**Driverless low-lift pallet truck, 1,500 kg**

**Who needs it**
- Integrators of warehouse and production lines will build the truck into their own handling systems. It moves pallets between line ends and buffers, where people also walk.

**The pallet**
- 1,200 × 800 mm, up to 1,500 kg, load centre 600 mm from the fork heel.
- Entered from the short side through two openings 100 mm high and 227 mm wide, either side of a 145 mm centre block. The floor under the openings is free.

**Performance**
- Lift at least 100 mm in 4 s, and hold the load without power.
- Travel at 1.2 m/s or more, and climb 4% laden.
- Set a pallet down within 15 mm.
- Find its way without floor markings, over loads 1.4 m high, pallet included.
- Indoor concrete with dips of 4 mm.

**Limits**
- Length 1,700 mm, width 950 mm, height 1,800 mm.
- Turning radius 1,450 mm.
- Mass 450 kg with its battery.

**Energy**
- 48 V. Eight hours of light duty between top-ups, full charge in 2.5 hours.
- It must use the docks already on site: two flat contacts, one above the other, 29 mm apart and centred 159 mm above the floor. They meet the end away from the forks.

**Safety and service**
- ISO 3691-4 for driverless trucks.
- No gap in the top or sides of the body may open and close on a finger.
- A dead truck can be pushed out of the way.
- Fork height can be levelled on site with hand tools.

**Volume and cost**
- 200 trucks a year.
- Works cost no more than €12,000.

## Design

**What the pallet leaves room for**

The openings run from 72.5 to 300 mm off the pallet's centreline. Forks 150 mm wide and 570 mm over both leave 15 mm outside and 62 mm inside. Their tops stand at 85 mm when lowered, 15 mm under the boards. Whatever lifts the fork end must hide in a section 60 mm deep.

The load cases are 14.7 kN of payload, a laden ramp, an emergency stop and a laden turn on the spot. With 2% rolling resistance the ramp takes 1,900 kg × 9.81 × 0.06 = 1.12 kN.

**One wheel that drives and steers**

Two driven wheels steered by their speed difference can turn only about a point on their own axle line. The fork rollers would then have to swivel, and the forks have no height for that. One wheel steered ±90° puts the turning centre on the line of fixed rollers, at the price of a steering servo and a slewing ring.

That wheel needs load to grip. Rollers under the load centre would give it none of the payload. Raised, they stand 740 mm behind the heel and 972 mm from the wheel, so it gets 1,500 × 140 / 972 = 216 kg. I estimate 4.7 kN on it laden, so the ramp needs a friction of 0.24, or 0.27 with both casters pushed up, and somewhat more if it climbs drive end first.

Two casters steady the body. Rigid ones could lift the drive wheel off a dip, so these are sprung: each presses with about 270 N and follows the floor 5 mm down and 10 mm up.

- **Traction:** a 4.8 Nm servo through a 21:1 wheel gearbox gives 4.8 × 21 = 101 Nm, about 94 Nm after losses, and 280 Nm at peak. Level travel laden takes 47 Nm, the ramp 1.12 kN × 0.125 m = 140 Nm for a short time.
- **Brake:** 10 Nm × 21 / 0.125 m = 1,680 N, or 0.09 g laden and 0.43 g empty if the tyre holds. I estimate that the empty truck tips at 0.52 g. A hand lever releases the brake for pushing.
- **Steering:** scrub on a 75 mm tyre takes about 0.6 × 4.7 kN × 75 / 4 = 53 Nm. The gearmotor gives 1.27 × 30 × 84 / 18 = 178 Nm before losses, about 150 Nm after them. A four-point slewing ring carries the wheel unit.

**Lifting both ends with one cylinder**

A jack in each fork would need over 100 mm of stroke from less than 80 mm closed height, which a single stage can't give. Instead one cylinder lifts the fork frame on the chassis, and a linkage pushes the rollers down by the same amount.

Two cranks on a common tube turn on the fork frame. Links from the deck hold their long ends, 190 mm from the shaft; their short ends, at 47 mm, push a rod under each fork. Each rod swings an arm with two rollers 70 mm in diameter, which pass 10 mm under the fork's top plate.

The worst rod force comes at the start of the lift: 6.2 kN × 140 / 32 = 27 kN. That sizes the linkage:
- The rod, 25 × 20 mm at its thinnest and 728 mm between pins, buckles at about 65 kN as a plain bar.
- Two 25 × 15 bushes at the crank carry 27 kN / 750 mm² = 36 MPa.
- The linkage's pins are turned from 42CrMo4, hardened and ground, and run in lined bushes.

Payload and fork frame, about 1,660 kg, need 16.3 kN. A 40 mm bore at 170 bar gives 21.4 kN. An electric screw would need its own reducer and holding brake; a bought power pack comes with pump, valves and tank, and its check valve holds the load. This serves the cost.

**Frames cut from plate**

At 200 a year, casting patterns or press tools would have few trucks to pay for them. Frames are laser- or plasma-cut plate, folded where useful and welded, in S235, or S355 where the lift forces run.

Each fork is a folded 5 mm channel with two 20 × 42 mm bars inside. With the payload as a point load and the forks down, each fork sees 2.85 kN × 0.832 m / 2 = 1.2 kNm. The bars alone have a modulus of 11,760 mm³, so they see 101 MPa in bending and 16 MPa from the rod's reaction. A stiff load that stands only on the pallet's two end boards puts about half its weight on the far one, 0.44 m behind the arm's pivot. Each fork then sees 3.8 kN × 0.44 m = 1.7 kNm there, or 142 MPa in the bars, which S355 bears more than twice over.

The deck is 25 mm thick. Its slewing-ring seat and steering-gearbox bore are cut in one set-up after the whole chassis is welded, which fixes the gears' 153 mm centres. Crank cheeks are bored in line after welding, which would pull finished bores out of line.

**Covers that don't pinch**

A lid that rose with the forks would open a gap and close it again. The lid therefore stays on the chassis, and the fork frame slides past it at a constant 3 mm. The covers above the skirt are folded 2 mm DC01.

Two safety scanners look out of slots at the front corners. Turned 45°, their fields meet at the bumper and run back along both flanks. A programmable safety controller reads them with the bumper and stop buttons.

**Eyes, energy and leads**

Two box-section posts carry the navigation lidar; its base is at 1,574 mm, above the goods. The head also holds camera, range sensor and radio. An upright 48 V, 30 Ah battery stands on the deck beside the cylinder, and the drives and controls sit on one vertical plate.

Head leads run inside the posts. Traction leads rise from the motor in slack arches that take the ±90° of steering. One loop carries the fork sensors' cable across the lift, and the oil hose makes one 80 mm bow.

**Putting two frames together**

1. Weld, machine and coat the frames, then press in the bushes.
2. Fit cranks, rods, arms and guide rollers to the fork frame.
3. Bring that frame in 70 mm low and raise it, so that its rollers enter the tracks.
4. Pin links and cylinder; fit steering gear, drive unit and casters.
5. Fit battery, posts, electrical plate, lid, head and covers.

To level a fork, a fitter draws the pin at the rod's heel and turns the screwed eye. Half a turn of 1.5 mm pitch moves the rollers 0.75 × 140 / 32 = 3.3 mm. The front cover comes off with the console, whose leads share one plug.

**Check against the brief**

- **Payload 1,500 kg:** met by static calculation, with 142 MPa in the fork bars. Fatigue of the welds in forks and lift frames isn't shown and has to be worked out before release; proof load to be tested. Rollers carry about 340 kg each, rated 450.
- **Pallet entry:** met, 15 mm clear above and outside. The far cross board starts at 1,055 mm. Forks of 1,080 mm would reach only 25 mm under it and hold the load's far end too thinly. At 1,150 mm they reach 95 mm, or 90 mm if flush goods meet the rear cover's screws first. The controller lifts only when the heel sensor sees the pallet against it.
- **Lift:** met, 120 mm at the forks and 105 mm at the pallet, since they first close the 15 mm under its boards. The pump's 3.8 l/min gives 50 mm/s, or 2.4 s; time under full load to be tested.
- **Holding without power:** met by the check valve; leakage to be tested.
- **Speed:** met, 1.5 m/s against 1.2. The motor then turns at 1.5 / (π × 0.25) × 60 × 21 = 2,406 rpm, of its 3,000.
- **4% ramp:** met for torque on short-time overload, 140 Nm against 280 at peak. The motor can keep up only 94, so the length of ramp that its heat allows must be calculated; grip to be tested.
- **Set-down within 15 mm:** to be tested.
- **Navigation over 1.4 m loads:** view met, as a raised load reaches 1,505 mm and the lidar's base stands at 1,574; guidance to be tested.
- **Dips of 4 mm:** met, 5 mm of caster travel.
- **Size:** met as drawn, 1,590 × 838 × 1,622 mm. That leaves 110 mm if the larger battery lengthens the body; to be checked.
- **Turning radius:** met, 1,280 mm with forks down and 1,220 mm raised.
- **Mass:** met as drawn, 402 kg. The larger battery weighs about 45 kg instead of 17, which makes about 430 kg; the changed truck is to be weighed.
- **Eight hours:** missed. 1,440 Wh allows 180 W at most. Moving half the time, I expect about four hours between top-ups. Eight hours would drain 60 Ah, so the battery must grow to 80 Ah to last them when aged; room for it on the deck has to be found, and its running time tested.
- **Charge in 2.5 hours:** 30 Ah / 15 A = 2 hours; to be tested. 80 Ah needs 40 A for that, with fuse and leads to match.
- **Dock contacts:** height and spacing met, 29 mm apart at 159 mm. They stand 43 mm behind the bumper's edge, so the docks' reach is to be tested.
- **ISO 3691-4:** still open, and to be tested. Laden, the brake needs 1.27 m from 1.5 m/s on the level and 2.3 m down the ramp. The scanners don't see behind the fork tips, so the safety controller holds forks-first travel to 0.3 m/s, and routes may use it only within guarded pallet places. People also walk at your line ends and buffers, so this stays open: can you guard those places, or must the truck get a scanner that looks past the fork tips? Tipping sideways in laden turns isn't shown either; the controller needs a speed limit for each steering angle, still to be derived.
- **Finger gaps:** met. At the lid the gap is a constant 3 mm. Low at the sides, the fork frame's lower edges come down past the base plate. Only 5 mm behind it they would shear a finger, so the plate ends 30 mm ahead of them, where a finger needs 25 mm.
- **Pushing a dead truck:** the brake lever frees the wheel once the front cover is off. The force, 0.37 kN laden plus gear drag, is to be tested.
- **Levelling by hand:** 3.3 mm steps, with spanners and circlip pliers; reach under the assembled truck to be tested.
- **€12,000:** not costed; frames, bought units and assembly must be priced before release. One cylinder, cut plate and bought drive units serve it.

The model that follows still has the small battery with its 15 A charging, which holds up its release. Can your docks give 40 A?

design.py (build123d, millimetres) builds the pieces and their assembly, and ends with product, the parts list, where each made piece names the folder of its shop programs. Part 1 of 5:

FILE: design.py
"""Driverless low-lift pallet truck for 1500 kg. The fork heel is at y = 0, the forks point to +y, left is -x."""

import math

from build123d import *


# Envelope and body plan
LENGTH, WIDTH = 1590, 838
HALF = 333  # half the body's width
FRONT_Y, CORNER_X, CORNER_Y = -378, 276, -319  # front face and the two ends of each chamfered corner
CHASSIS_Y, CARRIAGE_Y = -172, -165  # the gap between chassis and fork frame
LIFT, LIFT_SPEED, PAYLOAD, LOAD_CENTRE = 120, 50, 1500, 600
GAP = 0.2  # fit-up of welded plates
SHEET = 2  # covers

# Forks
FORK_L, FORK_W, FORK_SPAN, FORK_TOP, FORK_H, FORK_T = 1150, 150, 570, 85, 60, 5
FORK_X, FORK_LOW = (FORK_SPAN - FORK_W) / 2, FORK_TOP - FORK_H
TAPER_Y, TIP_W, TIP_LOW = 1055, 94, 46
WINDOW_Y, WINDOW_W = (560, 742), 100
STIFFENER_T, STIFFENER_L, STIFFENER_Z = 20, 1030, (28, 70)
STIFFENER_X = FORK_W / 2 - FORK_T - STIFFENER_T / 2
CONDUIT_D, CONDUIT_X, CONDUIT_Y = 10, 59, (15, 990)
CONDUIT_AT = (FORK_X - CONDUIT_X, STIFFENER_Z[1] + CONDUIT_D / 2)
TIP_SENSOR_Z, PALLET_SENSOR_Z = 63, 58

# Fork frame
BACK_T, BACK_TOP, CHEEK_T, CHEEK_LOW = 15, 678, 10, 45
CHEEK_X = HALF - CHEEK_T
REAR_RIDGE = [(SHEET, 683), (-93, 723), (CARRIAGE_Y, 731)]  # y, z along the top of cheeks and top guard
REAR_LOW, FLAP_Y = 271, -45
REAR_SCREWS = [(x, z) for x in (-280, 280) for z in (310, 640)]
SLEEVE_X, SLEEVE_Y, SLEEVE_LOW, FINGER_GAP = 35, -108, 550, 3  # round the cylinder's head; what slides past the top guard leaves no room for a finger
RIB_Y, ROD_WAY, DOUBLER_T, DOUBLER_W, PUNCH_D = -45, 70, 12, 40, 6
HEEL_Z, HEEL_T, HEEL_DEEP, HEEL_NOTCH = 152, 20, 60, (56, 20)  # the beam across the heel
HUB_AT, HUB_HOLES, HUB_DEEP, HUB_PLUGS = (85, 215), 58, 20, (-18, 0, 18)  # sensor hub

# Lift linkage: pivots as y, z with the forks down
CRANK_AT, CRANK_TIP, CRANK_HEEL, LINK_TOP = (-55, 99), (-229, 175), (-73, 56), (-218, 283)
ARM_AT, ARM_LUG, BOGIE_AT = (660, 35), (655, 67), (800, 40)
PIN_D, BUSH_D, SHAFT_D, SHAFT_BUSH_D, PIN_PLAY = 20, 23, 30, 34, 0.04  # composite bushes in H7 seats, pins f7
EYE_T, STRAP_T, CLEVIS_GAP, PIN_SHIM = 25, 12, 26, 1  # an eye between two straps; shims take up the scatter of plate, weld and coat
STRAP_X, CLEVIS_X = (CLEVIS_GAP + STRAP_T) / 2, CLEVIS_GAP / 2 + STRAP_T
CLIP_X, CLIP_GROOVE, CLIP_SLOT, CLIP_T = CLEVIS_X + PIN_SHIM + 0.5, 19, 1.3, 1.2  # circlip DIN 471 20 x 1.2
LINK_PIN_L, PULLER = 62, 8  # the thread by which a pin is drawn out
SPRING_PIN_D, SPRING_PIN_L, BOGIE_PIN_D, BOGIE_PIN_L = 5, 40, 3, 32  # ISO 8752
TUBE_D, TUBE_WALL, SHAFT_LUG_T, SHAFT_SHIM = 45, 4, 20, 2
CRANK_ROOT, CRANK_LAP = (68, 28), (92, 18)  # from the shaft, and radius: where the crank's arm begins, and where its two cheeks end
CRANK_CHEEK_T, HEEL_PIN_D, HEEL_BUSH_D, HEEL_PIN_L = 15, 25, 28, 66
CRANK_OUT = EYE_T / 2 + CRANK_CHEEK_T
HEEL_CLIP_X, HEEL_GROOVE = CRANK_OUT + PIN_SHIM + 0.5, 23.9  # circlip DIN 471 25 x 1.2
SHAFT_PLAY, LUG_BORE, LUG_UNDER = 0.1, 30.2, 24  # the shaft lugs are bored first and welded on a mandrel; their play takes up the weld's pull, and the rods' eyes pass 4 under them
SHAFT_SCREW, DOG, DOG_HOLE = (8, 20), (5.5, 4), 6  # ISO 4028; its dog holds the shaft still in the left lug
SHAFT_L = 2 * (FORK_X + CRANK_OUT + 2)
SHAFT_WAY = SHAFT_D + 4
ROD_EYE_D, ROD_EYE_L, ROD_H, ROD_THIN = 32, 71, 26, 20
HEEL_EYE_D, HEEL_EYE_T, HEEL_EYE_L, HEEL_HEAD_T, HEEL_NECK, HEEL_TAIL = 36, 30, 90, 23, (40, 24), (48, 32)  # neck and tail: from the pin, and height
ROD_THREAD, ROD_TAP, ROD_ENGAGED, ROD_STUD_L, ROD_STUD_THREAD, ROD_STUD_BEVEL, JAM_NUT = 20, 32, 25, 70, 48, 3, (30, 10)  # M20 x 1.5 sets each rod 5 longer or shorter; half a turn moves its rollers 3.3
ROD_L, ROD_FROM = math.dist(CRANK_HEEL, ARM_LUG), HEEL_EYE_L - ROD_ENGAGED + ROD_STUD_L
ARM_GAP, ARM_T, ARM_BOSS_D = 75, 10, 30  # rod and pivot carry 27 kN: 34 MPa on two bushes of 20 x 20
ARM_WEB_AT, ARM_WEB_BAR = (695, 46), (32, 25)  # bright flat bar, EN 10278
ARM_SCREW, ARM_SCREW_ANGLE, ARM_BACK = (5, 12), 215, 7  # the set screw stands opposite the rod's thrust, where the lug is drawn out by so much
ROLLER_D, ROLLER_W, ROLLER_PITCH, AXLE_SHIM, BOGIE_T = 70, 60, 96, 0.5, 6  # two rollers under each fork, 340 kg on each
BOGIE_SWING, BOGIE_STOP_D, BOGIE_STOP_L, BOGIE_STOP_R, BOGIE_SLOT_W = (-8, 66), 6, 16, 20, 7  # a pin in a curved slot lets the bogie rock 8 degrees either way over the whole lift
ARM_X, BOGIE_X = (ARM_GAP + ARM_T) / 2, ROLLER_W / 2 + AXLE_SHIM + BOGIE_T / 2
BEARING_D, BEARING_W = 47, 14  # 6204
ARM_W, AXLE_L, ARM_PIN_L = ARM_GAP + 2 * ARM_T, 2 * BOGIE_X + BOGIE_T, FORK_W - 2 * FORK_T - 1

# Lift guide and cylinder
GUIDE_Y, GUIDE_Z, GUIDE_D, GUIDE_W = -126, (260, 545), 52, 20.6  # track roller LR5204
TRACK_W, TRACK_BAR, TRACK_L, TRACK_Z = GUIDE_D + 0.8, (25, 10), 170, (235, 520)
HOOK = 70  # the fork frame enters so much too low, its rollers under the tracks
STUD_PLAY, STUD_COLLAR, STUD_L = 0.01, (27, 4), 28
PAD_D, PAD_L, PAD_SUNK, PAD_PLAY, PAD_SCREW, KEY_WAY = 12, 10, 10, 0.2, (8, 16), 6
RAM_AT, RAM_CLOSED, RAM_BORE, RAM_ROD, RAM_PORT_Z = (-78, 362), 295, 40, 25, 46
RAM_TOP = (RAM_AT[0], RAM_AT[1] + RAM_CLOSED)
PUMP_AT, PUMP_Z, PUMP_SCREW_Y, PUMP_BLOCK, PUMP_FLANGE = (195, -78), 495, (-70, -44), 100, 82
VALVE_AT, RELAY_POSTS = (0, 4), [(-36, -176), (-14, -176)]
HOSE_D, HOSE_Y, HOSE_R, HOSE_TOP, HOSE_LEAN = 12, -118, 80, 630, 15  # EN 857 1SC DN6, which bends to 75: one bow between two banjos
PORT_D, PORT_DEEP, PORT_BOSS, BANJO_W, FERRULE_L = 13.16, 12, 5, 18, 45  # G1/4
LIMIT_X, LIMIT_Y, TARGET_Z, TARGET_D, TARGET_L, OVERTRAVEL = 58, -60, 470, 20, 16, 2
LIMITS = [(LIMIT_X, TARGET_Z - TARGET_D / 2 + OVERTRAVEL), (LIMIT_X, TARGET_Z + LIFT + TARGET_D / 2 - OVERTRAVEL)]  # each trips on the target's edge

# Chassis
BASE_Z, BASE_T, BASE_R, BASE_REAR, BUMPER_DEEP, BUMPER_Z = 89, 20, 100, -195, 22, (62, 87)  # the base plate ends 30 ahead of the fork frame's cheeks, which would shear a finger on it
BASE_X, BASE_Y = WIDTH / 2 - BUMPER_DEEP, FORK_L - LENGTH + BUMPER_DEEP
BUMPER_PLUG = (-147, BASE_Y + 23)
BUMPER_SCREWS = [(s * x, y) for s in (-1, 1) for x, y in ((100, -400), (300, -400), (379, -230))]
SKIRT_T, SKIRT_R, BELT_Z, STEP_Z, STEP_X = 6, 8, 328, 355, (116, 102)
SLOT_X, SLOT_TOP, BACKING_X = 196, 124, 228
LEDGE_Z, LEDGE_T, HOOD_X, HOOD_T, HOOD_R = 186, 6, 390, 3, 52
HOOD_Z, HOOD_SCREW_Y, HOOD_SCREW_X, HOOK_PLAY = (SLOT_TOP + LEDGE_Z) / 2, -198, 360, 0.6  # the hoods' fastening
DECK_Z, DECK_T, DECK_REAR, DECK_NOTCH = 333, 25, -20, (-36, 130, -52)  # the ribs pass the notch at 7 or more
DECK_LOW = DECK_Z - DECK_T
SIDE_X, SIDE_T, SIDE_Y = 278, 15, -283  # side plates
SIDE_OUT = SIDE_X + SIDE_T
GUARD_Y, GUARD_LOW, GUARD_SCREW_Z = (CHASSIS_Y + 1, -BACK_T - FINGER_GAP), (698, 670), 706  # the top guard's front and rear flange
PLIERS_WAY, PLIERS_DROP = (34, 40), 10  # under the ledge, to the link pin's outer circlip
WALL_FROM, WALL_T = (197, -369.8), 6  # the wall across each scanner slot, at 45 degrees
WALL_RUN = SIDE_Y - WALL_FROM[1] - WALL_T * 0.37
WALL_INSIDE = WALL_FROM[0] - WALL_FROM[1] - WALL_T * math.sqrt(0.5) - GAP  # x - y on its inner face
CASTER_AT, CASTER_H, CASTER_D, CASTER_TRAIL, CASTER_PLATE, CASTER_HOLES, SHIM_T, SHELF_T = (208, -244), 110, 75, 28, (100, 85), (80, 60), 2, 15
# Each caster presses with 270 N and 27 N/mm, from 5 below the floor to 10 above it, so the drive wheel carries 2.6 kN empty and 4.7 kN laden, and 0.5 kN less at worst
ROCKER_Y, ROCKER_SWING, SPRING_X, SPRING_TOP = -42, (-4, 8), 39, -20
SPRING_WIRE, SPRING_D, SPRING_COILS, SPRING_FREE, SPRING_FITTED = 4, 30, 4, 54, 48  # 37 N/mm
LUG_L, LUG_W, LUG_T, LUG_HOLE = 37, 24, 8, 25  # tapped lug
CHARGE_Z, CHARGE_SIZE, CHARGE_HOLES, CHARGE_PITCH = 159, (190, 60, 18), 158, 29
POT_X, POT_SIZE = -57, (26, 44, 15)  # the bars' studs and leads are potted behind the plate
SCANNER_AT, SCANNER_HOLES, SCANNER_TOP, BRACKET_T, BRACKET_SCREWS = (346, -334), 30, 173, 3, [(-265, 138), (-225, 138)]
SCANNER_TURN = 45  # each looks out over its corner with its dead quarter toward the body, so that the two fields meet at the bumper and run back along both flanks
CORNER_WAY, FRONT_WAY, WAY_D, BAY_CLIP_Z = (272, -330), (-125, -333), 25, 235  # cable holes in deck and ledges
POST_WAY, POST_WAY_D, LEAD_WAY_D = (-228, 370), 40, 10  # to the posts, and for single leads

# Steered drive wheel
STEER_Y, WHEEL_D, WHEEL_W, WHEEL_PCD = -232, 250, 75, 80
AXLE_Z = WHEEL_D / 2
CASE_Z, CASE_D, COUNTER_X, HELICAL, BEVEL = (253, 281), 250, 63, 3.5, 6
COUNTER_BEARINGS, AXLE_BEARINGS, SEAL_X, MOTOR_BEARINGS = (205, 244), (15, 84), 6, (286, 430)
RING_BORE, RING_RACE, RING_H, RING_PCD, DECK_PCD, MOTOR_PCD = 156, 196, 24, 220, 176, 132
RING_SEAT, PILOT_PLAY, DOWEL = 3, 0.04, (6, 16)  # the ring is piloted in the deck and on the gear case
MOTOR_D, MOTOR_TOP, MOTOR_SCREW_ANGLES = 110, 516, range(60, 301, 60)
MOTOR_SOCKETS, RELEASE_Z = [(-12, 14), (-4, -2), (4, -18), (17, -2), (9, 14)], 466  # three phases, encoder, brake; the brake's hand lever
MODULE, RING_TEETH, PINION_TEETH, BACKLASH, PINION_ANGLE, PLANETARY = 3, 84, 18, 0.2, -24, 30
PINION_W, PINION_BORE, ROOT_R, KEY_W, KEYWAY_TO, KEYWAY_R = 22, 20, 1.4, 6, 12.8, 0.5  # DIN 6885 key
PINION_Z = CASE_Z[1] + RING_H - PINION_W
CENTRES = MODULE * (RING_TEETH + PINION_TEETH) / 2
PINION_AT = (CENTRES * math.cos(math.radians(PINION_ANGLE)), STEER_Y + CENTRES * math.sin(math.radians(PINION_ANGLE)))
PILOT_D, GEARBOX_HOLES, STEER_TOP = 65, 70, 545
STOP_D, STOP_R, STOP_L, STOP_ANGLES, STOP_REACH, STOP_H = 20, 141, 75, (-16, 196), 138, 13
HOME_GAP, HOME_Z = 2, CASE_Z[0] + 2 + STOP_H / 2  # straight ahead, the left stop lug stands before the home sensor

# Front cover and console
LEAN, CONSOLE_SLOPE, TRAY_SLOPE = 7, 14, 31
COVER_LOW, CONSOLE_FRONT = BELT_Z + 1, (-334, 693)
CONSOLE = Plane((0, *CONSOLE_FRONT), (1, 0, 0), (0, -math.sin(math.radians(CONSOLE_SLOPE)), math.cos(math.radians(CONSOLE_SLOPE))))
TRAY_V, TRAY_L, TRAY_X, RECESS_X, NOTCH_Z = 133, 156, 110, 133, 642  # screen recess; v runs up the console
TRAY = Plane(CONSOLE.from_local_coords((0, TRAY_V, 0)), (1, 0, 0), (0, -math.sin(math.radians(TRAY_SLOPE)), math.cos(math.radians(TRAY_SLOPE))))
SCREEN_SIZE, SCREEN_BODY, SCREEN_V, SCREEN_HOLES, SCREEN_PLUG = (206, 143), (186, 120, 30), -80, 100, (70, -36)
GASKET_FREE, GASKET_T = 3, 2  # foam under the screen's bezel, and as its clamp squeezes it
PANEL_HOLE, STOP_BUTTON_AT, CONTROL_V, BUTTON_X, KEY_X = 22.3, (245, 32), 107, (-195, -150, 150, 195), 250
CONSOLE_SCREW_X = 200
PENDANT_D, PENDANT_NECK, PENDANT_H, PENDANT_CAP_T = 28, 7, 13, 1.5
PENDANT_THREAD, PENDANT_FACE = 24, 11  # under the cap
CONSOLE_HUB_AT, CONSOLE_HUB_SIZE, CONSOLE_HUB_PLUGS = (97, 410), (130, 50, 22), range(44, 110, 13)  # inside the front cover, where the console's leads meet
TRUNK_D, TRUNK_X, TRUNK_GLAND, TRUNK_TOP, WELD_STUD = 12, 145, (18, 15), 612, (4, 12)  # their one cable, which arches over to its plug on the deck
CONSOLE_SOCKET_AT, TRUNK_PLUG_AT, TRUNK_PLUG = (221, -300), (-20, -12), (28, 36)
CONSOLE_SOCKET = ([CONSOLE_SOCKET_AT], (76, 64, 30), [(6, 20), (25, 0), (6, 0), (25, -20), (6, -20)])  # Ethernet, stop buttons, controller, key, hand charger
COVER_SCREW_Y, COVER_SCREW_Z, BOSS_D = -193, (359, 609), 14

# Posts and head
POST_W, POST_DEEP, POST_WALL, POST_Y, POST_Z = 30, 70, 3, -205, (400, 1495)
POST_X = SIDE_OUT + POST_W / 2
FOOT_L, FOOT_HOLES, CAP_L, CAP_HOLES, NUT_BAR = 250, (20, 90, 160, 230), 100, (20, 80), (12, 28)
STRIP_Z, STRIP_SIZE, STRIP_HOLES, STRIP_WAY = 1070, (40, 344, 8), 320, -130
HEAD_Y, HEAD_TOP, HEAD_CHIN, HEAD_SLOPE, HEAD_R = (-264, -162), 1566, 1396, 30, 22
HEAD_MID, HEAD_LOW = sum(HEAD_Y) / 2, HEAD_CHIN - (HEAD_Y[1] - HEAD_Y[0]) * math.tan(math.radians(HEAD_SLOPE))
CHIN = Plane((0, HEAD_MID, (HEAD_CHIN + HEAD_LOW) / 2), (1, 0, 0), (0, -math.sin(math.radians(HEAD_SLOPE)), -math.cos(math.radians(HEAD_SLOPE))))
BEAM_T, BEAM_LOW, LID_SCREW_Z = 4, 1390, (1404, 1535)
LID_SCREW_X = SIDE_OUT - BEAM_T - LUG_HOLE
PEDESTAL_D, PEDESTAL_H, PEDESTAL_BORE, LIDAR_HOLES, LIDAR_TOP, LIDAR_CAP = 70, 8, 22, 34, 1622, 86
CAMERA_SIZE, CAMERA_TILT, CAMERA_BACK, CAMERA_HOLES = (150, 36, 43), 16, (-311, 1522), 32
CAMERA = Plane((0, *CAMERA_BACK), (1, 0, 0), (0, -math.cos(math.radians(CAMERA_TILT)), -math.sin(math.radians(CAMERA_TILT))))
CRADLE_W, CRADLE_T, CRADLE_LOW, CAMERA_WAY_Z, CAMERA_WAY_D, CRADLE_BACKING = 56, 4, 1498, 1521, 16, (110, 60)  # the ways pass the leads' plugs
CRADLE_SCREWS = [(-18, CAMERA_WAY_Z), (18, CAMERA_WAY_Z)]
RANGE_SIZE, RANGE_HOLES, DRAIN_X = (40, 14), 54, 58
ANTENNA_Y, ANTENNA_Z, ANTENNA_WAY_Z, ANTENNA_WAY_D = -228, (1428, 1542), 1524, 12
RADIO_SIZE, RADIO_LEFT, RADIO_RIGHT = (130, 100, 36), (-12, 12), (36,)  # with its sockets
RADIO_AT, RADIO_HOLES, SPEAKER_AT, SPEAKER_HOLES = (130, 1465), 100, (-130, 1460), 76
HEAD_SWITCH_AT, HEAD_SWITCH_SIZE, HEAD_SWITCH_HOLES = (-25, 1470), (80, 70, 26), 56
HEAD_PORTS = [(-24, 20), (0, 20), (24, 20), (24, -20), (0, -20)]  # camera, lidar, radio, the lead down the post, 24 V

# Battery and electrical plate
BATTERY_AT, BATTERY_SIZE, TRAY_END, HOLD_BAR = (-154, -78), (190, 110, 310), 21, (230, 25, 8)
TIE_ROD_L, TIE_ROD_SUNK = 345, 13
BATTERY_Z, BATTERY_HOLES = DECK_Z + SHEET, BATTERY_SIZE[0] + 20
BATTERY_POSTS = [(x, -39) for x in (-75, 72, 36, 0, -38)] + [(72, 39)]  # plus, minus, auxiliary, CAN, key, hand charger
PANEL_Y, PANEL_T, PANEL_Z, PANEL_SCREW_Z = -150, 4, (345, 655), (360, 643)
PLUG_H, EAR = 10, 6
MOTOR_CLIPS, MOTOR_CLIP_Y = [(8, -212), (8, -188), (8, -164), (5, -234), (4, -254)], -292  # cable and x: on the deck, half a metre of cable from the traction motor
LOOP_Z = (380, 440)  # the lift loop's clips on back plate and electrical plate
# Units on the plate: centres as x, z; width, height, depth; sockets
FUSE = ([(-207, 618)], (64, 44, 25), [(-22, 11), (22, 11), (-22, -11), (22, -11)])  # battery, main, charge, precharge
CONTACTOR = ([(-115, 612), (-215, 556)], (50, 50, 45), [(-14, 10), (14, 10), (0, -14)])
PRECHARGE = ([(-88, 556)], (50, 44, 30), [(-14, 10), (14, 10), (0, -12)])
BUS = ([(-3, 612)], (116, 44, 30), [(u, v) for v in (12, -12) for u in (-44, -22, 0, 22, 44)])
STEER_DRIVE = ([(-150, 490)], (120, 64, 35), [(-45, 12), (-15, 12), (15, 12), (45, 12), (15, -12), (45, -12)])
TRACTION_DRIVE = ([(-155, 400)], (150, 96, 45), [(u, 26) for u in (-57, -33, -9, 22, 50)] + [(u, -20) for u in (-20, 15, 50)])  # three phases, plus, minus; encoder, CAN, stop circuit
CONTROLLER = ([(160, 598)], (150, 90, 40), [(u, v) for v in (27, 0, -27) for u in (-60, -30, 0, 30, 60)] + [(45, -14)])
UNITS = (FUSE, CONTACTOR, PRECHARGE, BUS, STEER_DRIVE, TRACTION_DRIVE, CONTROLLER)
RAIL_AT, RAIL_L, RAIL_HOLES, MODULE_H, MODULE_DEEP = (167, 398), 160, 140, 90, 60  # top-hat rail EN 60715, 35 x 7.5
# Modules on the rail: x, width, sockets
CONVERTER = (123, 36, [(0, 30), (0, -30), (0, 0), (0, 15)])
SAFETY = (167, 50, [(u, v) for v in (30, 0, -30) for u in (-15, 0, 15)] + [(0, 15), (-15, 15)])
SWITCH = (208, 30, [(0, 33), (0, 11), (0, -11), (0, -33)])
BOARD_AT, BOARD_SIZE, BOARD_T, BOARD_HOLES, STANDOFF_L = (170, 498), (130, 90), 1.6, (120, 80), 12
BOARD_PLUGS = {"J1": (-45, -28), "J2": (10, 28), "J3": (-24, -28), "J4": (-8, -28), "J5": (8, -28), "J6": (24, -28), "J7": (40, -28), "J8": (-45, 28), "J9": (-34.5, -28)}

# What their screws pass through, and where their leads leave
FLANGE_T, CASTER_PLATE_T, CARRIER_T, EAR_T, RAIL_T, WASHER_T = 10, 4, 3, 4, 1, 1.5
BAND_T, BAND_W, BAND_LEGS, BUNDLE_D, BUNDLE_W = 1.2, 10, 2.6, 13, 12
RING_SUNK, CHARGE_SUNK, STRIP_SUNK, WHEEL_WEB = 11, 8, 3, (-24, -10)
BLOCK_TOP, RELAY_W, VALVE_L, VALVE_D, THIN_NUT_T = 25, 50, 45, 30, 4
SCANNER_W, SCANNER_SOCKET_Z, SENSOR_L, SENSOR_NOSE, RANGE_DEEP, SPEAKER_DEEP, RADIO_SOCKET_Z, GLAND_L = 50, -24, 32, 27, 22, 36, 24, 5
STEER_SOCKETS = [(0, -14), (0, 14)]  # power, encoder

CLEAR = {3: 3.4, 4: 4.5, 5: 5.5, 6: 6.6, 8: 9, 10: 11}  # clearance holes
PITCH = {3: 0.5, 4: 0.7, 5: 0.8, 6: 1, 8: 1.25, 10: 1.5, 12: 1, PORT_D: 1.337, 18: 1, 20: 1.5, 22: 1, PENDANT_THREAD: 1}  # coarse, and the fine threads of sensors, oil ports, push rods and panel devices
LEAD_IN, BLIND_TAP = 0.5, 12
SIDES = (-1, 1)
X, Y, Z = Vector(1, 0, 0), Vector(0, 1, 0), Vector(0, 0, 1)
UP = (Align.CENTER, Align.CENTER, Align.MIN)
CUT = Mode.SUBTRACT


def tan(angle):
    return math.tan(math.radians(angle))


def polar(r, angle):
    return r * math.cos(math.radians(angle)), r * math.sin(math.radians(angle))


def grid(across, along, centre=(0, 0)):
    """Two holes in a row, or four in a rectangle."""
    return [(centre[0] + i * across / 2, centre[1] + j * along / 2) for i in SIDES for j in (SIDES if along else (0,))]


def both_sides(points):
    """The right half of an outline, followed by its mirror image."""
    return [*points, *((-p[0], *p[1:]) for p in reversed(points))]


def across(x):
    """The plane with y and z as its axes; it faces +x."""
    return Plane.YZ.offset(x)


def facing(y):
    """The plane with x and z as its axes; it faces -y."""
    return Plane.XZ.offset(-y)


def level(z):
    return Plane.XY.offset(z)


def corner(before, at, after, radius):
    """Start, middle and end of the arc that rounds a corner."""
    a, b = (before - at).normalized(), (after - at).normalized()
    half = math.radians(a.get_angle(b)) / 2
    return at + a * (radius / math.tan(half)), at + (a + b).normalized() * (radius / math.sin(half) - radius), at + b * (radius / math.tan(half))


def joined(arcs):
    """The face inside a round of points and three-point arcs, with lines between them."""
    edges = []
    for this, following in zip(arcs, [*arcs[1:], arcs[0]]):
        if len(this) == 3:
            edges.append(Edge.make_three_point_arc(*this))
        if (following[0] - this[-1]).length > 1e-6:
            edges.append(Edge.make_line(this[-1], following[0]))
    face = Face(Wire(edges))
    return face if face.normal_at().Z > 0 else -face


def outline(points):
    """A polygon; a third number rounds that corner."""
    at = [Vector(*p[:2]) for p in points]
    return joined([corner(at[k - 1], at[k], at[(k + 1) % len(at)], p[2]) if len(p) > 2 else (at[k],) for k, p in enumerate(points)])


def bent(path, t, radius):
    """The section of a bent sheet that lies to the left of a path; radius is the inside one, or a point's third number."""
    at = [Vector(*p[:2]) for p in path]
    normals = [Z.cross(b - a).normalized() for a, b in zip(at, at[1:])]
    near, far = [], []
    for p, given, a, b in zip(at, path, [normals[0], *normals], [*normals, normals[-1]]):
        q, turn, r = p + (a + b) * (t / (1 + a.dot(b))), a.cross(b).Z, (*given, radius)[2]
        near.append((p.X, p.Y, r + t * (turn > 0)) if abs(turn) > 1e-6 else (p.X, p.Y))
        far.append((q.X, q.Y, r + t * (turn < 0)) if abs(turn) > 1e-6 else (q.X, q.Y))
    return outline(near + far[::-1])


def lobed(*lobes):
    """A lever's outline: tangents round (centre, radius) lobes, given anticlockwise."""
    def leaving(a, b):
        return math.degrees(math.atan2(b[0][1] - a[0][1], b[0][0] - a[0][0]) - math.acos((a[1] - b[1]) / math.dist(a[0], b[0])))

    arcs = []
    for k, lobe in enumerate(lobes):
        start = leaving(lobes[k - 1], lobe)
        sweep = (leaving(lobe, lobes[(k + 1) % len(lobes)]) - start) % 360
        arcs.append([Vector(*lobe[0]) + Vector(*polar(lobe[1], start + f * sweep)) for f in (0, 0.5, 1)])
    return joined(arcs)


def gear(teeth):
    """Involute spur teeth, 20 degrees, the first on +x; roots below the base circle are rounded."""
    pitch = MODULE * teeth / 2
    base, root, tip = pitch * math.cos(math.radians(20)), pitch - 1.25 * MODULE, pitch + MODULE
    involute = lambda r: math.degrees(math.tan(math.acos(base / r)) - math.acos(base / r))
    radii = [max(base, root) + (tip - max(base, root)) * f for f in (0, 0.15, 0.4, 0.7, 1)]
    flank = [(r, math.degrees((math.pi * MODULE - BACKLASH) / 4 / pitch) + involute(pitch) - involute(r)) for r in radii]
    arcs = []
    for k in range(teeth):
        rising, falling = ([Vector(*polar(r, k * 360 / teeth + s * a)) for r, a in flank] for s in SIDES)
        if base > root:
            before, foot, heel, after = (Vector(*polar(root, k * 360 / teeth + a)) for a in (flank[0][1] - 360 / teeth, -flank[0][1], flank[0][1], 360 / teeth - flank[0][1]))
            arcs += [corner(before, foot, rising[0], ROOT_R), rising[:3], rising[2:], falling[:1:-1], falling[2::-1], corner(falling[0], heel, after, ROOT_R)]
        else:
            arcs += [rising[::2], falling[::-2]]
    return joined(arcs)


def holes(plane, points, d, depth, mode=CUT):
    """Holes from a plane along its normal; with Mode.ADD, round bosses."""
    with Locations(*[plane.location * Pos(*p) for p in points]):
        Cylinder(d / 2, depth, align=UP, mode=mode)


def boss(plane, d, height, points=((0, 0),)):
    holes(plane, points, d, height, Mode.ADD)


def pad(plane, w, h, height, r=0, centre=(0, 0), mode=Mode.ADD):
    """A rectangular pad or pocket from a plane along its normal."""
    shape = outline([(centre[0] + i * w / 2, centre[1] + j * h / 2, r)[:3 if r else 2] for i, j in ((-1, -1), (1, -1), (1, 1), (-1, 1))])
    extrude(plane * shape, height, mode=mode)


def turned(profile, plane=Plane.XY, mode=Mode.ADD):
    """Revolves (radius, height) points about a plane's normal."""
    revolve(plane.location * (Plane.XZ * outline(profile)), Axis(plane.origin, plane.z_dir), mode=mode)


def ring(bore, d, low, high):
    return [(bore / 2, low), (d / 2, low), (d / 2, high), (bore / 2, high)]


def seats(plane, points, d, depth):
    """Reamed or bored holes right through, with a lead-in at each end."""
    r = d / 2
    for point in points:
        turned([(0, 0), (r + LEAD_IN, 0), (r, LEAD_IN), (r, depth - LEAD_IN), (r + LEAD_IN, depth), (0, depth)], Plane(plane.location * Pos(*point)), CUT)


def blind_taps(plane, points, d, depth):
    """Threads to a depth; the tap drill runs three pitches further."""
    core, floor = (d - PITCH[d]) / 2, depth + 3 * PITCH[d]
    for point in points:
        turned([(0, 0), (d / 2, 0), (d / 2, depth), (core, depth), (core, floor), (0, floor + core * tan(31))], Plane(plane.location * Pos(*point)), CUT)


def plate(shape, t, pivots=()):
    """A plate that stands along the truck, centred on x = 0, with (d, points) seats."""
    with BuildPart() as part:
        extrude(across(-t / 2) * shape, t)
        for d, points in pivots:
            seats(across(-t / 2), points, d, t)
    return part.part


def clip_reach(d):
    """From a cable's axis to the screw of its P-clip."""
    return d / 2 + 8


def console_v(y):
    """How far up the console a place lies."""
    return (y - CONSOLE_FRONT[0]) / math.cos(math.radians(CONSOLE_SLOPE))


def console_z(y):
    return CONSOLE_FRONT[1] + (y - CONSOLE_FRONT[0]) * tan(CONSOLE_SLOPE)


def ridge_z(y):
    """The height of the top behind the console."""
    (y0, z0), (y1, z1) = REAR_RIDGE[1], REAR_RIDGE[0 if y > REAR_RIDGE[1][0] else 2]
    return z0 + (z1 - z0) * (y - y0) / (y1 - y0)


def leaning(z):
    """How far the front cover has leant back at this height."""
    return (z - COVER_LOW) * tan(LEAN)


# ---------------------------------------------------------------- Chassis weldment

BODY_PLAN = both_sides([(CORNER_X, FRONT_Y), (HALF, CORNER_Y), (HALF, CHASSIS_Y)])
INSIDE_Y = FRONT_Y + SKIRT_T + GAP
CHARGE_SCREWS = grid(CHARGE_HOLES, CHARGE_PITCH, (0, CHARGE_Z))
DECK_SCREWS = [(x, STEER_Y + y) for x, y in (polar(DECK_PCD / 2, 22.5 + 45 * k) for k in range(8))]
GEARBOX_SCREWS = grid(GEARBOX_HOLES, GEARBOX_HOLES, PINION_AT)
TIE_RODS = grid(BATTERY_HOLES, 0, BATTERY_AT)
DOWEL_AT = (0, STEER_Y - DECK_PCD / 2)
MOTOR_CLIP_TAPS = [(x + clip_reach(d), MOTOR_CLIP_Y) for d, x in MOTOR_CLIPS]
SOCKET_SCREWS = [(CONSOLE_SOCKET_AT[0], CONSOLE_SOCKET_AT[1] + s * (CONSOLE_SOCKET[1][0] / 2 + EAR)) for s in SIDES]
SCANNER_SCREWS = [(SCANNER_AT[0] + x, SCANNER_AT[1] + y) for x, y in (polar(s * SCANNER_HOLES / 2, -SCANNER_TURN) for s in SIDES)]
STOP_AT = (0, STEER_Y + STOP_R)
DECK_WAYS = [FRONT_WAY, *((s * CORNER_WAY[0], CORNER_WAY[1]) for s in SIDES)]
POST_SCREWS = [(POST_Y, POST_Z[0] + z) for z in FOOT_HOLES]
HEAD_SCREWS = [(POST_Y, POST_Z[1] - z) for z in CAP_HOLES]


def make_base_plate():
    """A rim round the wheels: it floors the scanner slots and carries the bumper, and a jack takes it at either side."""
    outer = [(BASE_X, BASE_Y, BASE_R), (BASE_X, BASE_REAR, 8)]
    inner = [(SIDE_X, BASE_REAR, 4), (SIDE_X, SIDE_X - WALL_INSIDE, 10), (INSIDE_Y + WALL_INSIDE, INSIDE_Y, 10)]
    with BuildPart() as part:
        extrude(level(BASE_Z - BASE_T) * outline(both_sides(outer + inner)), BASE_T)
        blind_taps(level(BASE_Z - BASE_T), BUMPER_SCREWS, 6, BLIND_TAP)
    return part.part


def make_skirt():
    elevation = [(SLOT_X, BASE_Z), (SLOT_X, SLOT_TOP), (BACKING_X, SLOT_TOP), (BACKING_X, LEDGE_Z), (HALF + 1, LEDGE_Z), (HALF + 1, BELT_Z), (STEP_X[0], BELT_Z), (STEP_X[1], STEP_Z)]
    with BuildPart() as part:
        extrude(level(BASE_Z) * bent(BODY_PLAN[3:] + BODY_PLAN[:3], SKIRT_T, SKIRT_R), STEP_Z - BASE_Z)
        extrude(facing(0) * outline(both_sides(elevation)), -FRONT_Y, mode=Mode.INTERSECT)
        holes(facing(FRONT_Y + SKIRT_T), CHARGE_SCREWS, 5, SKIRT_T)
        pad(facing(FRONT_Y + SKIRT_T), POT_SIZE[0] + 2, POT_SIZE[1] + 2, SKIRT_T, 5, (POT_X, CHARGE_Z), CUT)
    return part.part


def make_deck():
    """Carries the slewing ring in a milled seat below it, and steering gear, cylinder, pump and battery on top"""
    inset = SKIRT_T + GAP
    right = [(CORNER_X - 0.42 * inset, INSIDE_Y, SKIRT_R), (HALF - inset, CORNER_Y + 0.42 * inset, SKIRT_R), (HALF - inset, SIDE_Y - GAP), (SIDE_X, SIDE_Y - GAP), (SIDE_X, DECK_REAR)]
    left, right_edge, depth = DECK_NOTCH
    notch = [(right_edge, DECK_REAR), (right_edge, depth, 8), (left, depth, 8), (left, DECK_REAR)]
    edge, seat = both_sides(right), RING_RACE / 2
    with BuildPart() as part:
        extrude(level(DECK_LOW) * outline(edge[:5] + notch + edge[5:]), DECK_T)
        holes(level(DECK_LOW), [(0, STEER_Y)], RING_BORE, DECK_T)
        turned([(0, 0), (seat + LEAD_IN, 0), (seat, LEAD_IN), (seat, RING_SEAT), (0, RING_SEAT)], Plane((0, STEER_Y, DECK_LOW)), CUT)
        seats(level(DECK_LOW), [PINION_AT], PILOT_D, DECK_T)
        holes(level(DECK_LOW), [DOWEL_AT], DOWEL[0] + 0.2, DECK_T)
        holes(level(DECK_LOW), DECK_SCREWS, CLEAR[8], DECK_T)
        holes(level(DECK_LOW), GEARBOX_SCREWS, 6, DECK_T)
        holes(level(DECK_LOW), TIE_RODS, 8, DECK_T)
        blind_taps(level(DECK_Z).reverse(), [(x, -y) for x, y in MOTOR_CLIP_TAPS + SOCKET_SCREWS], 4, 8)
        holes(level(DECK_LOW), [STOP_AT], STOP_D, DECK_T)
        holes(level(DECK_LOW), DECK_WAYS, WAY_D, DECK_T)
    return part.part


def make_side_plate():
    """Joins base plate, deck, guide tracks and a post"""
    rear = GUIDE_Y + 43
    shape = [(SIDE_Y, BASE_Z), (BASE_REAR, BASE_Z), (rear, 200, 20), (rear, REAR_RIDGE[1][1] - SHEET - 2, 15), (CHASSIS_Y - 2, console_z(CHASSIS_Y) - 4), (-250, console_z(-250) - 4, 8), (SIDE_Y, DECK_Z + 15, 20)]
    with BuildPart() as part:
        extrude(across(-SIDE_T / 2) * outline(shape), SIDE_T)
        holes(across(-SIDE_T / 2), [POST_WAY], POST_WAY_D, SIDE_T)
        holes(across(-SIDE_T / 2), POST_SCREWS, CLEAR[10], SIDE_T)
        holes(across(-SIDE_T / 2), BRACKET_SCREWS, 5, SIDE_T)
        pad(across(-SIDE_T / 2), *PLIERS_WAY, SIDE_T, 8, (CRANK_TIP[0], CRANK_TIP[1] - PLIERS_DROP / 2), CUT)
    return part.part


def make_slot_wall():
    with BuildPart() as part:
        pad(level(BASE_Z), WALL_RUN * math.sqrt(2), WALL_T, LEDGE_Z - LEDGE_T - BASE_Z)
    return part.part


def make_ledge():
    """The roof over the right scanner; turned over, the left one."""
    x, front, rear = HOOD_X - HOOD_T - GAP, FRONT_Y + GAP, CHASSIS_Y - HOOD_T - GAP
    shape = [(BACKING_X + GAP, front), (x, front, HOOD_R), (x, rear, 4), (SIDE_OUT, rear), (SIDE_OUT, SIDE_Y - GAP), (SIDE_Y + WALL_INSIDE - GAP, SIDE_Y - GAP), (INSIDE_Y + WALL_INSIDE, INSIDE_Y), (BACKING_X + GAP, INSIDE_Y)]
    with BuildPart() as part:
        extrude(level(-LEDGE_T / 2) * outline(shape), LEDGE_T)
        holes(level(-LEDGE_T / 2), [CORNER_WAY], WAY_D, LEDGE_T)
    return part.part


def make_caster_shelf():
    """Slotted for the crank, which passes it when the frames are hooked together"""
    inner, rear, slot = CASTER_AT[0] - 58, CASTER_AT[1] + 49, [FORK_X + s * 16 for s in SIDES]
    shape = [(inner, INSIDE_Y), (INSIDE_Y + WALL_INSIDE, INSIDE_Y), (SIDE_X, SIDE_X - WALL_INSIDE), (SIDE_X, rear), (slot[1], rear, 4), (slot[1], -262, 10), (slot[0], -262, 10), (slot[0], rear, 4), (inner, rear, 8)]
    with BuildPart() as part:
        extrude(level(-SHELF_T / 2) * outline(shape), SHELF_T)
        holes(level(-SHELF_T / 2), grid(*CASTER_HOLES, CASTER_AT), 8, SHELF_T)
    return part.part


def make_caster_shim():
    with BuildPart() as part:
        pad(Plane.XY, *CASTER_PLATE, SHIM_T, 8)
        holes(Plane.XY, grid(*CASTER_HOLES), CLEAR[8], SHIM_T)
    return part.part


def make_track_bar():
    """Two of these on a side plate guide one roller"""
    with BuildPart() as part:
        pad(Plane.XY, *TRACK_BAR, TRACK_L)
    return part.part


def make_link_lug():
    y, z = LINK_TOP
    return plate(outline([(y - 22, z - 22, 20), (y + 22, z - 22, 20), (y + 38, DECK_LOW), (y - 38, DECK_LOW)]), EYE_T, [(BUSH_D, [LINK_TOP])])


def make_cylinder_lug():
    y, z = RAM_AT
    return plate(outline([(y - 34, DECK_Z), (y + 21, DECK_Z), (y + 20, z + 21, 18), (y - 20, z + 21, 18)]), STRAP_T, [(PIN_D, [RAM_AT])])


def make_pump_bracket():
    y = PUMP_AT[1]
    with BuildPart() as part:
        add(plate(outline([(y - 55, DECK_Z), (y + 55, DECK_Z), (y + 50, PUMP_Z + 22, 8), (y - 15, PUMP_Z + 22, 8)]), LUG_T))
        holes(across(-LUG_T / 2), [(y, PUMP_Z) for y in PUMP_SCREW_Y], CLEAR[8], LUG_T)
    return part.part


def make_sensor_bar():
    with BuildPart() as part:
        extrude(facing(0) * outline(both_sides([(20, DECK_Z), (14, LIMITS[1][1] + 18, 6)])), WALL_T)
        holes(facing(0), [(0, z) for _, z in LIMITS], 12, WALL_T)  # M12 x 1 sensors
    return part.part


def make_home_bracket():
    """Hangs under the deck and holds the home sensor"""
    with BuildPart() as part:
        extrude(level(-WALL_T) * outline(both_sides([(14, -14, 6), (18, DECK_LOW - HOME_Z)])), WALL_T)
        holes(level(-WALL_T), [(0, 0)], 12, WALL_T)  # M12 x 1 sensor
    return part.part


def make_stop_pin():
    with BuildPart() as part:
        Cylinder(STOP_D / 2, STOP_L, align=UP)
    return part.part


def make_tapped_lug():
    """Welded on by its end at x = 0; a cover or plate lies on z = 0."""
    with BuildPart() as part:
        extrude(level(-LUG_T) * outline([(0, -LUG_W / 2), (LUG_L, -LUG_W / 2, 5), (LUG_L, LUG_W / 2, 5), (0, LUG_W / 2)]), LUG_T)
        holes(level(-LUG_T), [(LUG_HOLE, 0)], 5, LUG_T)
    return part.part


def make_long_boss():
    length = HALF - SHEET - SIDE_OUT
    with BuildPart() as part:
        Cylinder(BOSS_D / 2, length, align=UP)
        blind_taps(level(length).reverse(), [(0, 0)], 6, BLIND_TAP)
    return part.part


def make_short_boss():
    with BuildPart() as part:
        Cylinder(BOSS_D / 2, HALF - SHEET - SIDE_OUT - POST_W, align=UP)
        Hole(3)
    return part.part


# ---------------------------------------------------------------- Fork frame

def fork(inner_side):
    """A folded channel whose top runs on into the nose; the inner wall is notched for the arm's pin."""
    w, flat = FORK_W / 2, FORK_W / 2 - 2 * FORK_T
    tongue = both_sides([(flat, TAPER_Y), (flat, TAPER_Y + 17), (TIP_W / 2 - 4, FORK_L - FORK_T - 0.3, FORK_T)])
    with BuildPart() as part:
        extrude(facing(TAPER_Y) * bent([(w, FORK_LOW), (w, FORK_TOP), (-w, FORK_TOP), (-w, FORK_LOW)], FORK_T, FORK_T), TAPER_Y)
        extrude(level(FORK_TOP - FORK_T) * outline(tongue), FORK_T)
        pad(level(FORK_TOP - FORK_T), WINDOW_W, WINDOW_Y[1] - WINDOW_Y[0], FORK_T, 6, (0, sum(WINDOW_Y) / 2), CUT)
        pad(across(inner_side * (w - FORK_T / 2) - FORK_T / 2), PIN_D + 2, 44, FORK_T, 10, (ARM_AT[0], FORK_LOW), CUT)
        holes(level(FORK_TOP - FORK_T), [(-inner_side * STIFFENER_X, ARM_AT[0])], PUNCH_D, FORK_T)  # to drive the spring pin out
    return part.part


def make_left_fork():
    return fork(1)


def make_right_fork():
    return fork(-1)


def make_fork_nose():
    """A strip bent round the fork's tongue; its lower edge rises to the tip."""
    root = TAPER_Y + 1.6
    with BuildPart() as skin:
        extrude(level(FORK_LOW) * outline(both_sides([(FORK_W / 2, root), (TIP_W / 2, FORK_L, 2 * FORK_T)])), FORK_H)
        extrude(across(0) * outline([(root, FORK_LOW), (FORK_L, FORK_LOW), (FORK_L, TIP_LOW)]), FORK_W, both=True, mode=CUT)
    sides = [f for f in skin.faces() if abs(f.normal_at().Z) < 0.01 and f.normal_at().Y > 0]
    with BuildPart() as part:
        thicken(sides, -FORK_T)
        holes(facing(FORK_L), [(0, TIP_SENSOR_Z)], 18, FORK_T)  # M18 x 1 sensor
    return part.part


def make_fork_stiffener():
    y, (low, top) = ARM_AT[0], STIFFENER_Z
    shape = [(0, low), (y - 55, low, 20), (y - 22, ARM_AT[1] - 18, 20), (y + 22, ARM_AT[1] - 18, 20), (y + 55, low, 20), (STIFFENER_L, low), (STIFFENER_L, top), (0, top)]
    with BuildPart() as part:
        add(plate(outline(shape), STIFFENER_T, [(PIN_D, [ARM_AT])]))
        holes(Plane.XY, [(0, y)], SPRING_PIN_D, top)
    return part.part


def make_conduit():
    with BuildPart() as part:
        turned(ring(CONDUIT_D - 2, CONDUIT_D, 0, CONDUIT_Y[1] - CONDUIT_Y[0]))
    return part.part


HEEL_FOOT = FORK_SPAN / 2 + 12
LOOP_SCREWS = [(HUB_AT[0] - clip_reach(4), z) for z in LOOP_Z]


def make_back_plate():
    opening, top = ROD_WAY / 2, FORK_TOP - FORK_T
    right = [(FORK_X - opening, FORK_LOW), (FORK_X - opening, top, 4), (FORK_X + opening, top, 4), (FORK_X + opening, FORK_LOW), (HEEL_FOOT, FORK_LOW), (CHEEK_X, CHEEK_LOW), (CHEEK_X, BACK_TOP)]
    with BuildPart() as part:
        extrude(facing(0) * outline(both_sides(right)), BACK_T)
        holes(facing(0), REAR_SCREWS, 6, BACK_T)
        holes(facing(0), grid(HUB_HOLES, 0, HUB_AT) + LOOP_SCREWS[:1], 4, BACK_T)
        holes(facing(0), both_sides([CONDUIT_AT]), LEAD_WAY_D, BACK_T)
        holes(facing(0), [(-FORK_X, CRANK_AT[1])], LEAD_WAY_D, BACK_T)  # for the cross shaft's set screw
        holes(facing(0), [(0, PALLET_SENSOR_Z)], 18, BACK_T)  # M18 x 1 sensor
    return part.part


def make_heel_beam():
    """Takes the rods' thrust from the shaft lugs across to cheeks and ribs; notched for the sensors' leads"""
    left, right, deep = HUB_AT[0] - HEEL_NOTCH[0] / 2, HUB_AT[0] + HEEL_NOTCH[0] / 2, -BACK_T - HEEL_NOTCH[1]
    notch = [(right, -BACK_T), (right, deep, 10), (left, deep, 10), (left, -BACK_T)]
    with BuildPart() as part:
        extrude(level(HEEL_Z) * outline([(CHEEK_X, -BACK_T - HEEL_DEEP), (CHEEK_X, -BACK_T), *notch, (-CHEEK_X, -BACK_T), (-CHEEK_X, -BACK_T - HEEL_DEEP)]), HEEL_T)
    return part.part


def make_inner_doubler():
    """Backs a fork's inner wall, from its foot up to the heel beam"""
    with BuildPart() as part:
        pad(level(FORK_LOW), DOUBLER_W, DOUBLER_T, HEEL_Z - FORK_LOW, 0, (FORK_X - (ROD_WAY + DOUBLER_W) / 2, 0))
        holes(facing(DOUBLER_T / 2), [CONDUIT_AT], LEAD_WAY_D, DOUBLER_T)
    return part.part


def make_outer_doubler():
    """Backs a fork's outer wall, as far as the cheek"""
    x = FORK_X + ROD_WAY / 2
    with BuildPart() as part:
        extrude(facing(DOUBLER_T / 2) * outline([(x, FORK_LOW), (HEEL_FOOT, FORK_LOW), (CHEEK_X, CHEEK_LOW), (CHEEK_X, HEEL_Z), (x, HEEL_Z)]), DOUBLER_T)
    return part.part


def make_left_cheek():
    with BuildPart() as part:
        add(plate(outline([(CARRIAGE_Y, CHEEK_LOW, 4), (-SHEET, CHEEK_LOW, 4), (-SHEET, REAR_RIDGE[0][1]), *REAR_RIDGE[1:]]), CHEEK_T))
        holes(across(-CHEEK_T / 2), [(GUIDE_Y, z) for z in GUIDE_Z], KEY_WAY, CHEEK_T)  # for the key that sets the thrust pads
    return part.part


def make_right_cheek():
    with BuildPart() as part:
        add(make_left_cheek())
        holes(across(-CHEEK_T / 2), [CRANK_AT], SHAFT_WAY, CHEEK_T)  # the cross shaft goes in here
    return part.part


def make_rib():
    """Stiffens the back plate and reaches over the cylinder to take its rod"""
    y, z = RAM_TOP
    shape = [(-BACK_T, HEEL_Z + HEEL_T), (-BACK_T, BACK_TOP), (y - 22, BACK_TOP, 20), (y - 22, z - 22, 20), (y + 26, z - 30, 8), (RIB_Y, z - 70, 30), (RIB_Y, HEEL_Z + HEEL_T)]
    return plate(outline(shape), STRAP_T, [(PIN_D, [RAM_TOP])])

def make_shaft_lug():
    """Stands between a crank's cheeks, in line with the rod, so that the shaft is held where it is loaded."""
    y, z = CRANK_AT
    shape = [(-BACK_T, z - 13), (-BACK_T, HEEL_Z), (-BACK_T - HEEL_DEEP, HEEL_Z), (y - 28, z + 22, 24), (y - 28, z - LUG_UNDER, 27), (y + 6, z - LUG_UNDER, LUG_UNDER)]
    with BuildPart() as part:
        add(plate(outline(shape), SHAFT_LUG_T, [(LUG_BORE, [CRANK_AT])]))
        holes(facing(-BACK_T), [(0, z)], SHAFT_SCREW[0], -BACK_T - y)
    return part.part


def make_sensor_target():
    with BuildPart() as part:
        Cylinder(TARGET_D / 2, TARGET_L, align=UP)
    return part.part


STUD_SEAT, STUD_R = STUD_COLLAR[1] + GUIDE_W + 0.1, (PIN_D - STUD_PLAY) / 2
PAD_BACK = CHEEK_X - SIDE_OUT - PAD_PLAY - PAD_L
GUIDE_STUD = [(0, 0), (STUD_COLLAR[0] / 2, 0), (STUD_COLLAR[0] / 2, STUD_COLLAR[1]), (STUD_R, STUD_COLLAR[1]), (STUD_R, STUD_L - 0.3), (STUD_R - 0.3, STUD_L), (0, STUD_L)]


def make_guide_stud():
    with BuildPart() as part:
        turned(GUIDE_STUD)
        turned(ring(CLIP_GROOVE, PIN_D, STUD_SEAT, STUD_SEAT + CLIP_SLOT), mode=CUT)
        Hole(PAD_SCREW[0] / 2)
        holes(level(STUD_L - PAD_SUNK), [(0, 0)], PAD_D, PAD_SUNK)
    return part.part


def make_thrust_pad():
    """Shut in between its set screw and the side plate, on which it guides the fork frame sideways."""
    return pin(PAD_D - 2 * PIN_PLAY, PAD_L, lead=LEAD_IN)


# ---------------------------------------------------------------- Lift linkage

def crank_lobe(reach, r):
    """A lobe on the line from the shaft to the crank's tip."""
    return tuple(Vector(CRANK_AT) + (Vector(CRANK_TIP) - Vector(CRANK_AT)).normalized() * reach)[:2], r


def make_crank():
    """The long arm; its root is welded in between two cheeks."""
    return plate(lobed(crank_lobe(*CRANK_ROOT), (CRANK_TIP, 22)), EYE_T, [(BUSH_D, [CRANK_TIP])])


def make_crank_cheek():
    return plate(lobed((CRANK_AT, 31), crank_lobe(*CRANK_LAP), (CRANK_HEEL, 25)), CRANK_CHEEK_T, [(SHAFT_BUSH_D, [CRANK_AT]), (HEEL_BUSH_D, [CRANK_HEEL])])


def make_torque_tube():
    with BuildPart() as part:
        turned(ring(TUBE_D - 2 * TUBE_WALL, TUBE_D, CRANK_OUT - FORK_X, FORK_X - CRANK_OUT))
    return part.part


def make_cross_shaft():
    return pin(SHAFT_D - SHAFT_PLAY, SHAFT_L, [FORK_X], LEAD_IN, puller=True, cross_d=DOG_HOLE)


def make_lift_link():
    return plate(lobed((LINK_TOP, 20), (CRANK_TIP, 20)), STRAP_T, [(PIN_D, [LINK_TOP, CRANK_TIP])])


def make_push_rod():
    """Runs along y from the crank's pin, with a square end for its stud; it tapers under the fork's top to a saddle for its eye."""
    half = [(ROD_FROM, ROD_H / 2), (ROD_L / 2, ROD_H / 2), (ROD_L - 110, ROD_THIN / 2), (ROD_L, ROD_THIN / 2)]
    with BuildPart() as part:
        add(plate(outline(half + [(y, -z) for y, z in reversed(half)]), EYE_T))
        holes(across(-EYE_T / 2), [(ROD_L, 0)], ROD_EYE_D, EYE_T)
    return part.part


def make_rod_stud():
    """Threaded from its +z end, and bevelled at the other for the weld."""
    with BuildPart() as part:
        Cylinder(ROD_THREAD / 2, ROD_STUD_L)
        chamfer(part.edges().sort_by(Axis.Z)[-1], 1)
        chamfer(part.edges().sort_by(Axis.Z)[0], ROD_STUD_BEVEL)
    return part.part


def heel_eye_blank():
    (neck, neck_h), (tail, tail_h) = HEEL_NECK, HEEL_TAIL
    half = [(0, neck_h / 2), (neck, neck_h / 2), (tail, tail_h / 2), (HEEL_EYE_L, tail_h / 2)]
    with BuildPart() as part:
        extrude(across(-HEEL_EYE_T / 2) * outline(half + [(y, -z) for y, z in reversed(half)]), HEEL_EYE_T)
        boss(across(-HEEL_EYE_T / 2), HEEL_EYE_D, HEEL_EYE_T)
        fillet(part.edges().filter_by(Axis.X).filter_by_position(Axis.Y, 0, HEEL_EYE_D / 2), 5)
    return part.part


def make_heel_eye():
    """Screws onto the rod's stud and is locked by a jam nut; its head is thinned to swing between the crank's cheeks."""
    with BuildPart() as part:
        add(heel_eye_blank())
        for x in (-HEEL_EYE_T / 2, HEEL_HEAD_T / 2):
            pad(across(x), 2 * HEEL_TAIL[0], HEEL_EYE_D + 2, (HEEL_EYE_T - HEEL_HEAD_T) / 2, mode=CUT)
        seats(across(-HEEL_HEAD_T / 2), [(0, 0)], HEEL_PIN_D, HEEL_HEAD_T)
        blind_taps(facing(HEEL_EYE_L), [(0, 0)], ROD_THREAD, ROD_TAP)
    return part.part


def pin_profile(d, length, lead=1):
    return [(0, -length / 2), (d / 2 - lead, -length / 2), (d / 2, lead - length / 2), (d / 2, length / 2 - lead), (d / 2 - lead, length / 2), (0, length / 2)]


def pin(d, length, cross_holes=(), lead=1, puller=False, cross_d=SPRING_PIN_D):
    with BuildPart() as part:
        turned(pin_profile(d, length, lead))
        if cross_holes:
            holes(facing(d), [(0, z) for z in cross_holes], cross_d, 2 * d)
        if puller:
            blind_taps(level(-length / 2), [(0, 0)], PULLER, BLIND_TAP)
    return part.part


def make_rod_eye():
    with BuildPart() as part:
        add(pin(ROD_EYE_D, ROD_EYE_L, lead=LEAD_IN))
        seats(level(-ROD_EYE_L / 2), [(0, 0)], BUSH_D, ROD_EYE_L)
    return part.part


BOGIE_STOP = tuple(Vector(BOGIE_AT) - Vector(polar(BOGIE_STOP_R, sum(BOGIE_SWING) / 2)))[:2]
ARM_SCREW_WAY = Plane((0, *ARM_LUG), X, (0, *polar(1, ARM_SCREW_ANGLE)))
